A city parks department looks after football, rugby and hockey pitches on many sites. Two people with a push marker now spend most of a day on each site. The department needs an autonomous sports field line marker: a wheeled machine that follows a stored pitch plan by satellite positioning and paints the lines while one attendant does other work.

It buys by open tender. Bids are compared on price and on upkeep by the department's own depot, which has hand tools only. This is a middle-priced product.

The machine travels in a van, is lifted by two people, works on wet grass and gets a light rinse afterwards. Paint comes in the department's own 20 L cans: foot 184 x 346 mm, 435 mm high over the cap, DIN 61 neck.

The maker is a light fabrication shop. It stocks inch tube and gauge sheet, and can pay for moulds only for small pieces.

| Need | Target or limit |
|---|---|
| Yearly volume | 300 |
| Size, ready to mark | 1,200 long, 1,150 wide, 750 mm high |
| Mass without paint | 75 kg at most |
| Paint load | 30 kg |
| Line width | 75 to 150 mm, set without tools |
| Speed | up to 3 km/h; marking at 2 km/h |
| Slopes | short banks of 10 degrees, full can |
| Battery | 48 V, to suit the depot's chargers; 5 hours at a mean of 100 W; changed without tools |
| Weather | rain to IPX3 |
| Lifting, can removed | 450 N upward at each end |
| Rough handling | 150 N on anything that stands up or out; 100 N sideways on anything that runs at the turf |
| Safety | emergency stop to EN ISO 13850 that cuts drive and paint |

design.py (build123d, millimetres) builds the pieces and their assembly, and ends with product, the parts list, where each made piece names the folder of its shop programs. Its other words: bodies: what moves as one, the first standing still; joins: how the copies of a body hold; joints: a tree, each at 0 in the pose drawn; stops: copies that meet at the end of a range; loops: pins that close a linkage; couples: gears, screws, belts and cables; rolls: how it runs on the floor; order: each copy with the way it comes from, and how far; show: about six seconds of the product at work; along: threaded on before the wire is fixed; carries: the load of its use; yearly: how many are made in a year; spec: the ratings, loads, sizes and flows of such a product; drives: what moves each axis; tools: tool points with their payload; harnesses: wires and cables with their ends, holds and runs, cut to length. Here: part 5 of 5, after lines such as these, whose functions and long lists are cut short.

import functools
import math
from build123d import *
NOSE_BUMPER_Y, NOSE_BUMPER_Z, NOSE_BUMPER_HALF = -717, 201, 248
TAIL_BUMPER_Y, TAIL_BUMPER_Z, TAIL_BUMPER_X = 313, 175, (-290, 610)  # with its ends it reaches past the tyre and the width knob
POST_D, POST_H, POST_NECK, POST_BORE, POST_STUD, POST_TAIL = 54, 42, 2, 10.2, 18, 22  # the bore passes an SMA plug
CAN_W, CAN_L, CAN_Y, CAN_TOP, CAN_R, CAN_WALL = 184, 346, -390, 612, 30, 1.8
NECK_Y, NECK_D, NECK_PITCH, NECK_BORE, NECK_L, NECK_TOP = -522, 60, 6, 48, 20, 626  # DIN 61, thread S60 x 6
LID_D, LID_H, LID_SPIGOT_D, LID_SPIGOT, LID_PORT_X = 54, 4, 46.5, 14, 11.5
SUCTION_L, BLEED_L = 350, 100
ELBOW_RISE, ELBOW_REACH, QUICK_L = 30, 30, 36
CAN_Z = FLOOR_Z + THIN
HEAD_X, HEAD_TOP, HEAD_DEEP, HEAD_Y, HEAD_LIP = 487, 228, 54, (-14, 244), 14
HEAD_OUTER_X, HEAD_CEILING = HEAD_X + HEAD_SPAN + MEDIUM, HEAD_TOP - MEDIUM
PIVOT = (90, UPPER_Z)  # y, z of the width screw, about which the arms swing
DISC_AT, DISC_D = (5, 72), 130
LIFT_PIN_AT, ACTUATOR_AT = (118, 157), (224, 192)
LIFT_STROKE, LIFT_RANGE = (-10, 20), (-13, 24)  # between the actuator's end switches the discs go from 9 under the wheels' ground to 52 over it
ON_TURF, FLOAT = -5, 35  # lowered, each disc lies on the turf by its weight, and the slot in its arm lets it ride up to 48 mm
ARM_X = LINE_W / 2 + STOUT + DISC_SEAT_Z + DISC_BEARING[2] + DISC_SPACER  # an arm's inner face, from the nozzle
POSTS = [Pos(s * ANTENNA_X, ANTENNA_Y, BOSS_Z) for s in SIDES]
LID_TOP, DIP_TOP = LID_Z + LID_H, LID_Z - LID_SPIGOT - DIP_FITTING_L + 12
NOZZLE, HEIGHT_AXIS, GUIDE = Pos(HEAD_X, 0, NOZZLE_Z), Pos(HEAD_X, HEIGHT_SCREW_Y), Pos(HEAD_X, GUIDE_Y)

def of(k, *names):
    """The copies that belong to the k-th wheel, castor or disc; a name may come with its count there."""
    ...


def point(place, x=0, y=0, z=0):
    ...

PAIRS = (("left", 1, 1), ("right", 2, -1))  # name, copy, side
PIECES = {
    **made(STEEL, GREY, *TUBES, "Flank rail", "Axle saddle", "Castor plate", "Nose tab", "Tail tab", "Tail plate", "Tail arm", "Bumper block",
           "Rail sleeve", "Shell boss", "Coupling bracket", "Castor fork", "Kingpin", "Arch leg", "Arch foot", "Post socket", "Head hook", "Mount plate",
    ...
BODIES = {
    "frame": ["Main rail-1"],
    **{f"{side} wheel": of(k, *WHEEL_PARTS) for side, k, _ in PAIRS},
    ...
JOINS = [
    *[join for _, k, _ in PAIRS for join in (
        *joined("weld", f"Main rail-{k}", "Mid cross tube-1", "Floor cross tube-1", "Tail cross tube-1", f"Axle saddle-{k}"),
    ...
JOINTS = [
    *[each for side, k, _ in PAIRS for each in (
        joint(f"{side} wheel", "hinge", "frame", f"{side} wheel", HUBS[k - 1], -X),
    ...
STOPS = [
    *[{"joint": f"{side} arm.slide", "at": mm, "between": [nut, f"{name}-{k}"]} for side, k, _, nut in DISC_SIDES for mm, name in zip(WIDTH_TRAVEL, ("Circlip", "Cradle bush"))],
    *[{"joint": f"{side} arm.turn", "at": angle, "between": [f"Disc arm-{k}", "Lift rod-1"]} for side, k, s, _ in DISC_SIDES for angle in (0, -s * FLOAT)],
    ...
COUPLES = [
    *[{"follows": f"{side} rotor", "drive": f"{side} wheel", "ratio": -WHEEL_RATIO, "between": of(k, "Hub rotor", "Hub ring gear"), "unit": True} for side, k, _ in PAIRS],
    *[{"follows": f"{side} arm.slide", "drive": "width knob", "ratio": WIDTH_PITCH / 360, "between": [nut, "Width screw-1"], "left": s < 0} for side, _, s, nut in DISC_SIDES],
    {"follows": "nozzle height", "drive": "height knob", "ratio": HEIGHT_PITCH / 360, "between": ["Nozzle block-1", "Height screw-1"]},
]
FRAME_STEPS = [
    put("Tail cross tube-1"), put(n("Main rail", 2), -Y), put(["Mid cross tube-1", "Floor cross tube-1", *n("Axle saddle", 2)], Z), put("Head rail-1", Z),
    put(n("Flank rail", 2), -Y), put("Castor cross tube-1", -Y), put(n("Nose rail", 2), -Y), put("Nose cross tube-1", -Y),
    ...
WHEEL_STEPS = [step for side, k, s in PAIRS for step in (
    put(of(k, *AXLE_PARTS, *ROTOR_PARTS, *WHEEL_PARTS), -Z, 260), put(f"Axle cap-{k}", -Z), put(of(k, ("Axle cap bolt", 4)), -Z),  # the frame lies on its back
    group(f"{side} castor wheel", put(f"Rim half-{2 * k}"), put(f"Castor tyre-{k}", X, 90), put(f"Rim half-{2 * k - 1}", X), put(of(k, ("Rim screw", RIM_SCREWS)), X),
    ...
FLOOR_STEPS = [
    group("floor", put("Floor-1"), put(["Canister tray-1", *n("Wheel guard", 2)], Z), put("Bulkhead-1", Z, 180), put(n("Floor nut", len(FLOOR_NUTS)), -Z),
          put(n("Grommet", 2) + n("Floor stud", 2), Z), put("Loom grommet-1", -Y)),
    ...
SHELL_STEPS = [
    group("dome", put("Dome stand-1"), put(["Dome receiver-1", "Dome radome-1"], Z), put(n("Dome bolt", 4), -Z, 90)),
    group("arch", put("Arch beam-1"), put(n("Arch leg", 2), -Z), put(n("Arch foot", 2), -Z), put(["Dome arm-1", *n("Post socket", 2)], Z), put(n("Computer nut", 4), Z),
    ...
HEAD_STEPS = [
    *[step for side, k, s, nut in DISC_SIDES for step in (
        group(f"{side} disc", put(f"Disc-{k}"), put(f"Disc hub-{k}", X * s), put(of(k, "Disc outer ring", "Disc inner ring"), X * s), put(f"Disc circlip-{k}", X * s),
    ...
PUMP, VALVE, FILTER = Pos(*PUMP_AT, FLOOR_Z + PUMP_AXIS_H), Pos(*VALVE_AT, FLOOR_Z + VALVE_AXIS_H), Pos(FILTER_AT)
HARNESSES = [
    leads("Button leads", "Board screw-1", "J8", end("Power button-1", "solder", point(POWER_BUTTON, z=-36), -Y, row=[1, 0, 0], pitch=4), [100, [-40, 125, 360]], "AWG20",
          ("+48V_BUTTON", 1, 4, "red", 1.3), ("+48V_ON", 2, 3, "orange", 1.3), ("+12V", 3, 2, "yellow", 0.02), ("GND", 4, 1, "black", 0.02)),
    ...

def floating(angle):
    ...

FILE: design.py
product = {
    "name": "Autonomous sports field line marker",
    "yearly": 300,
    "pieces": PIECES,
    "bodies": BODIES,
    "joins": JOINS,
    "joints": JOINTS,
    "stops": STOPS,
    "loops": [{"between": ["actuator rod", "cradle"], "at": [HEAD_X, *LIFT_PIN_AT], "axis": [1, 0, 0]}],
    "couples": COUPLES,
    "rolls": {"along": [0, 1, 0], "wheels": [[f"{side} {wheel}", f"{tyre} tyre-{k}"] for wheel, tyre in (("wheel", "Drive"), ("castor", "Castor")) for side, k, _ in PAIRS]},
    "drives": [
        *[{"joint": f"{side} wheel", "by": of(k, "Hub stator", "Hub rotor"), "rated": 12, "peak": 36, "speed": 290, "brake": True} for side, k, _ in PAIRS],
        # 100 N on a lever of 41 to 48; its self-locking screw is the brake
        {"joint": "lift", "by": ["Actuator case-1", "Actuator rod-1"], "rated": 4, "peak": 4, "speed": 24, "brake": True},
    ],
    "tools": [{"on": "Nozzle tip-1", "at": point(NOZZLE), "payload_kg": 0}, {"on": "Canister tray-1", "at": [0, CAN_Y, CAN_Z], "payload_kg": 30}],
    "carries": [{"on": ["Canister tray-1"], "newtons": 295}],
    "order": FRAME_STEPS + WHEEL_STEPS + FLOOR_STEPS + SHELL_STEPS + HEAD_STEPS,
    "harnesses": HARNESSES,
    "show": [
        {"move": {"lift": LIFT_RANGE[1], "width knob": 2160, "height knob": -4320}, "seconds": 1.2},
        {"move": {"lift": ON_TURF}, "seconds": 1.3},
        {"move": {"lift": LIFT_RANGE[0], **floating(ON_TURF - LIFT_RANGE[0])}, "seconds": 0.4},
        {"move": {"roll": 1200, "outer disc": 1060, "inner disc": 1060}, "seconds": 1.8, "steady": True},
        {"move": {"lift": LIFT_RANGE[1], **floating(0)}, "seconds": 1.6},
        {"move": {"left swivel": 180, "right swivel": -180, "roll": 900}, "seconds": 1},
    ],
    "spec": {"size": [1068, 1033, 672], "grams": 58900, "volts": 48, "watts": 100, "run_hours": 5, "ip": 3,
             "loads": [{"on": "Tail bumper-1", "newtons": 450, "way": [0, 0, 1], "at": [0, TAIL_BUMPER_Y, TAIL_BUMPER_Z]},  # lifted by its bumpers
                       {"on": "Nose bumper-1", "newtons": 450, "way": [0, 0, 1], "at": [0, NOSE_BUMPER_Y, NOSE_BUMPER_Z]},
                       {"on": "Head cover-1", "newtons": 150, "way": [0, 0, -1], "at": [HEAD_OUTER_X, PIVOT[0], HEAD_TOP]},  # a hand leans or pushes
                       {"on": "Antenna-1", "newtons": 150, "way": [1, 0, 0], "at": point(POSTS[0], z=POST_H + 80)},
                       {"on": "Disc arm-1", "newtons": 100, "way": [-1, 0, 0], "at": [HEAD_X + ARM_X, *DISC_AT]}],
             "flows": [{"of": "water", "bar": 0.5, "in": [-LID_PORT_X, NECK_Y, DIP_TOP - SUCTION_L + 5], "out": point(FILTER, 38, 0, -10), "bore": 6},
                       {"of": "water", "bar": 0.5, "in": [LID_PORT_X, NECK_Y - 12, LID_TOP + ELBOW_RISE], "out": [LID_PORT_X, NECK_Y, DIP_TOP - BLEED_L + 5], "bore": 6}]},
}
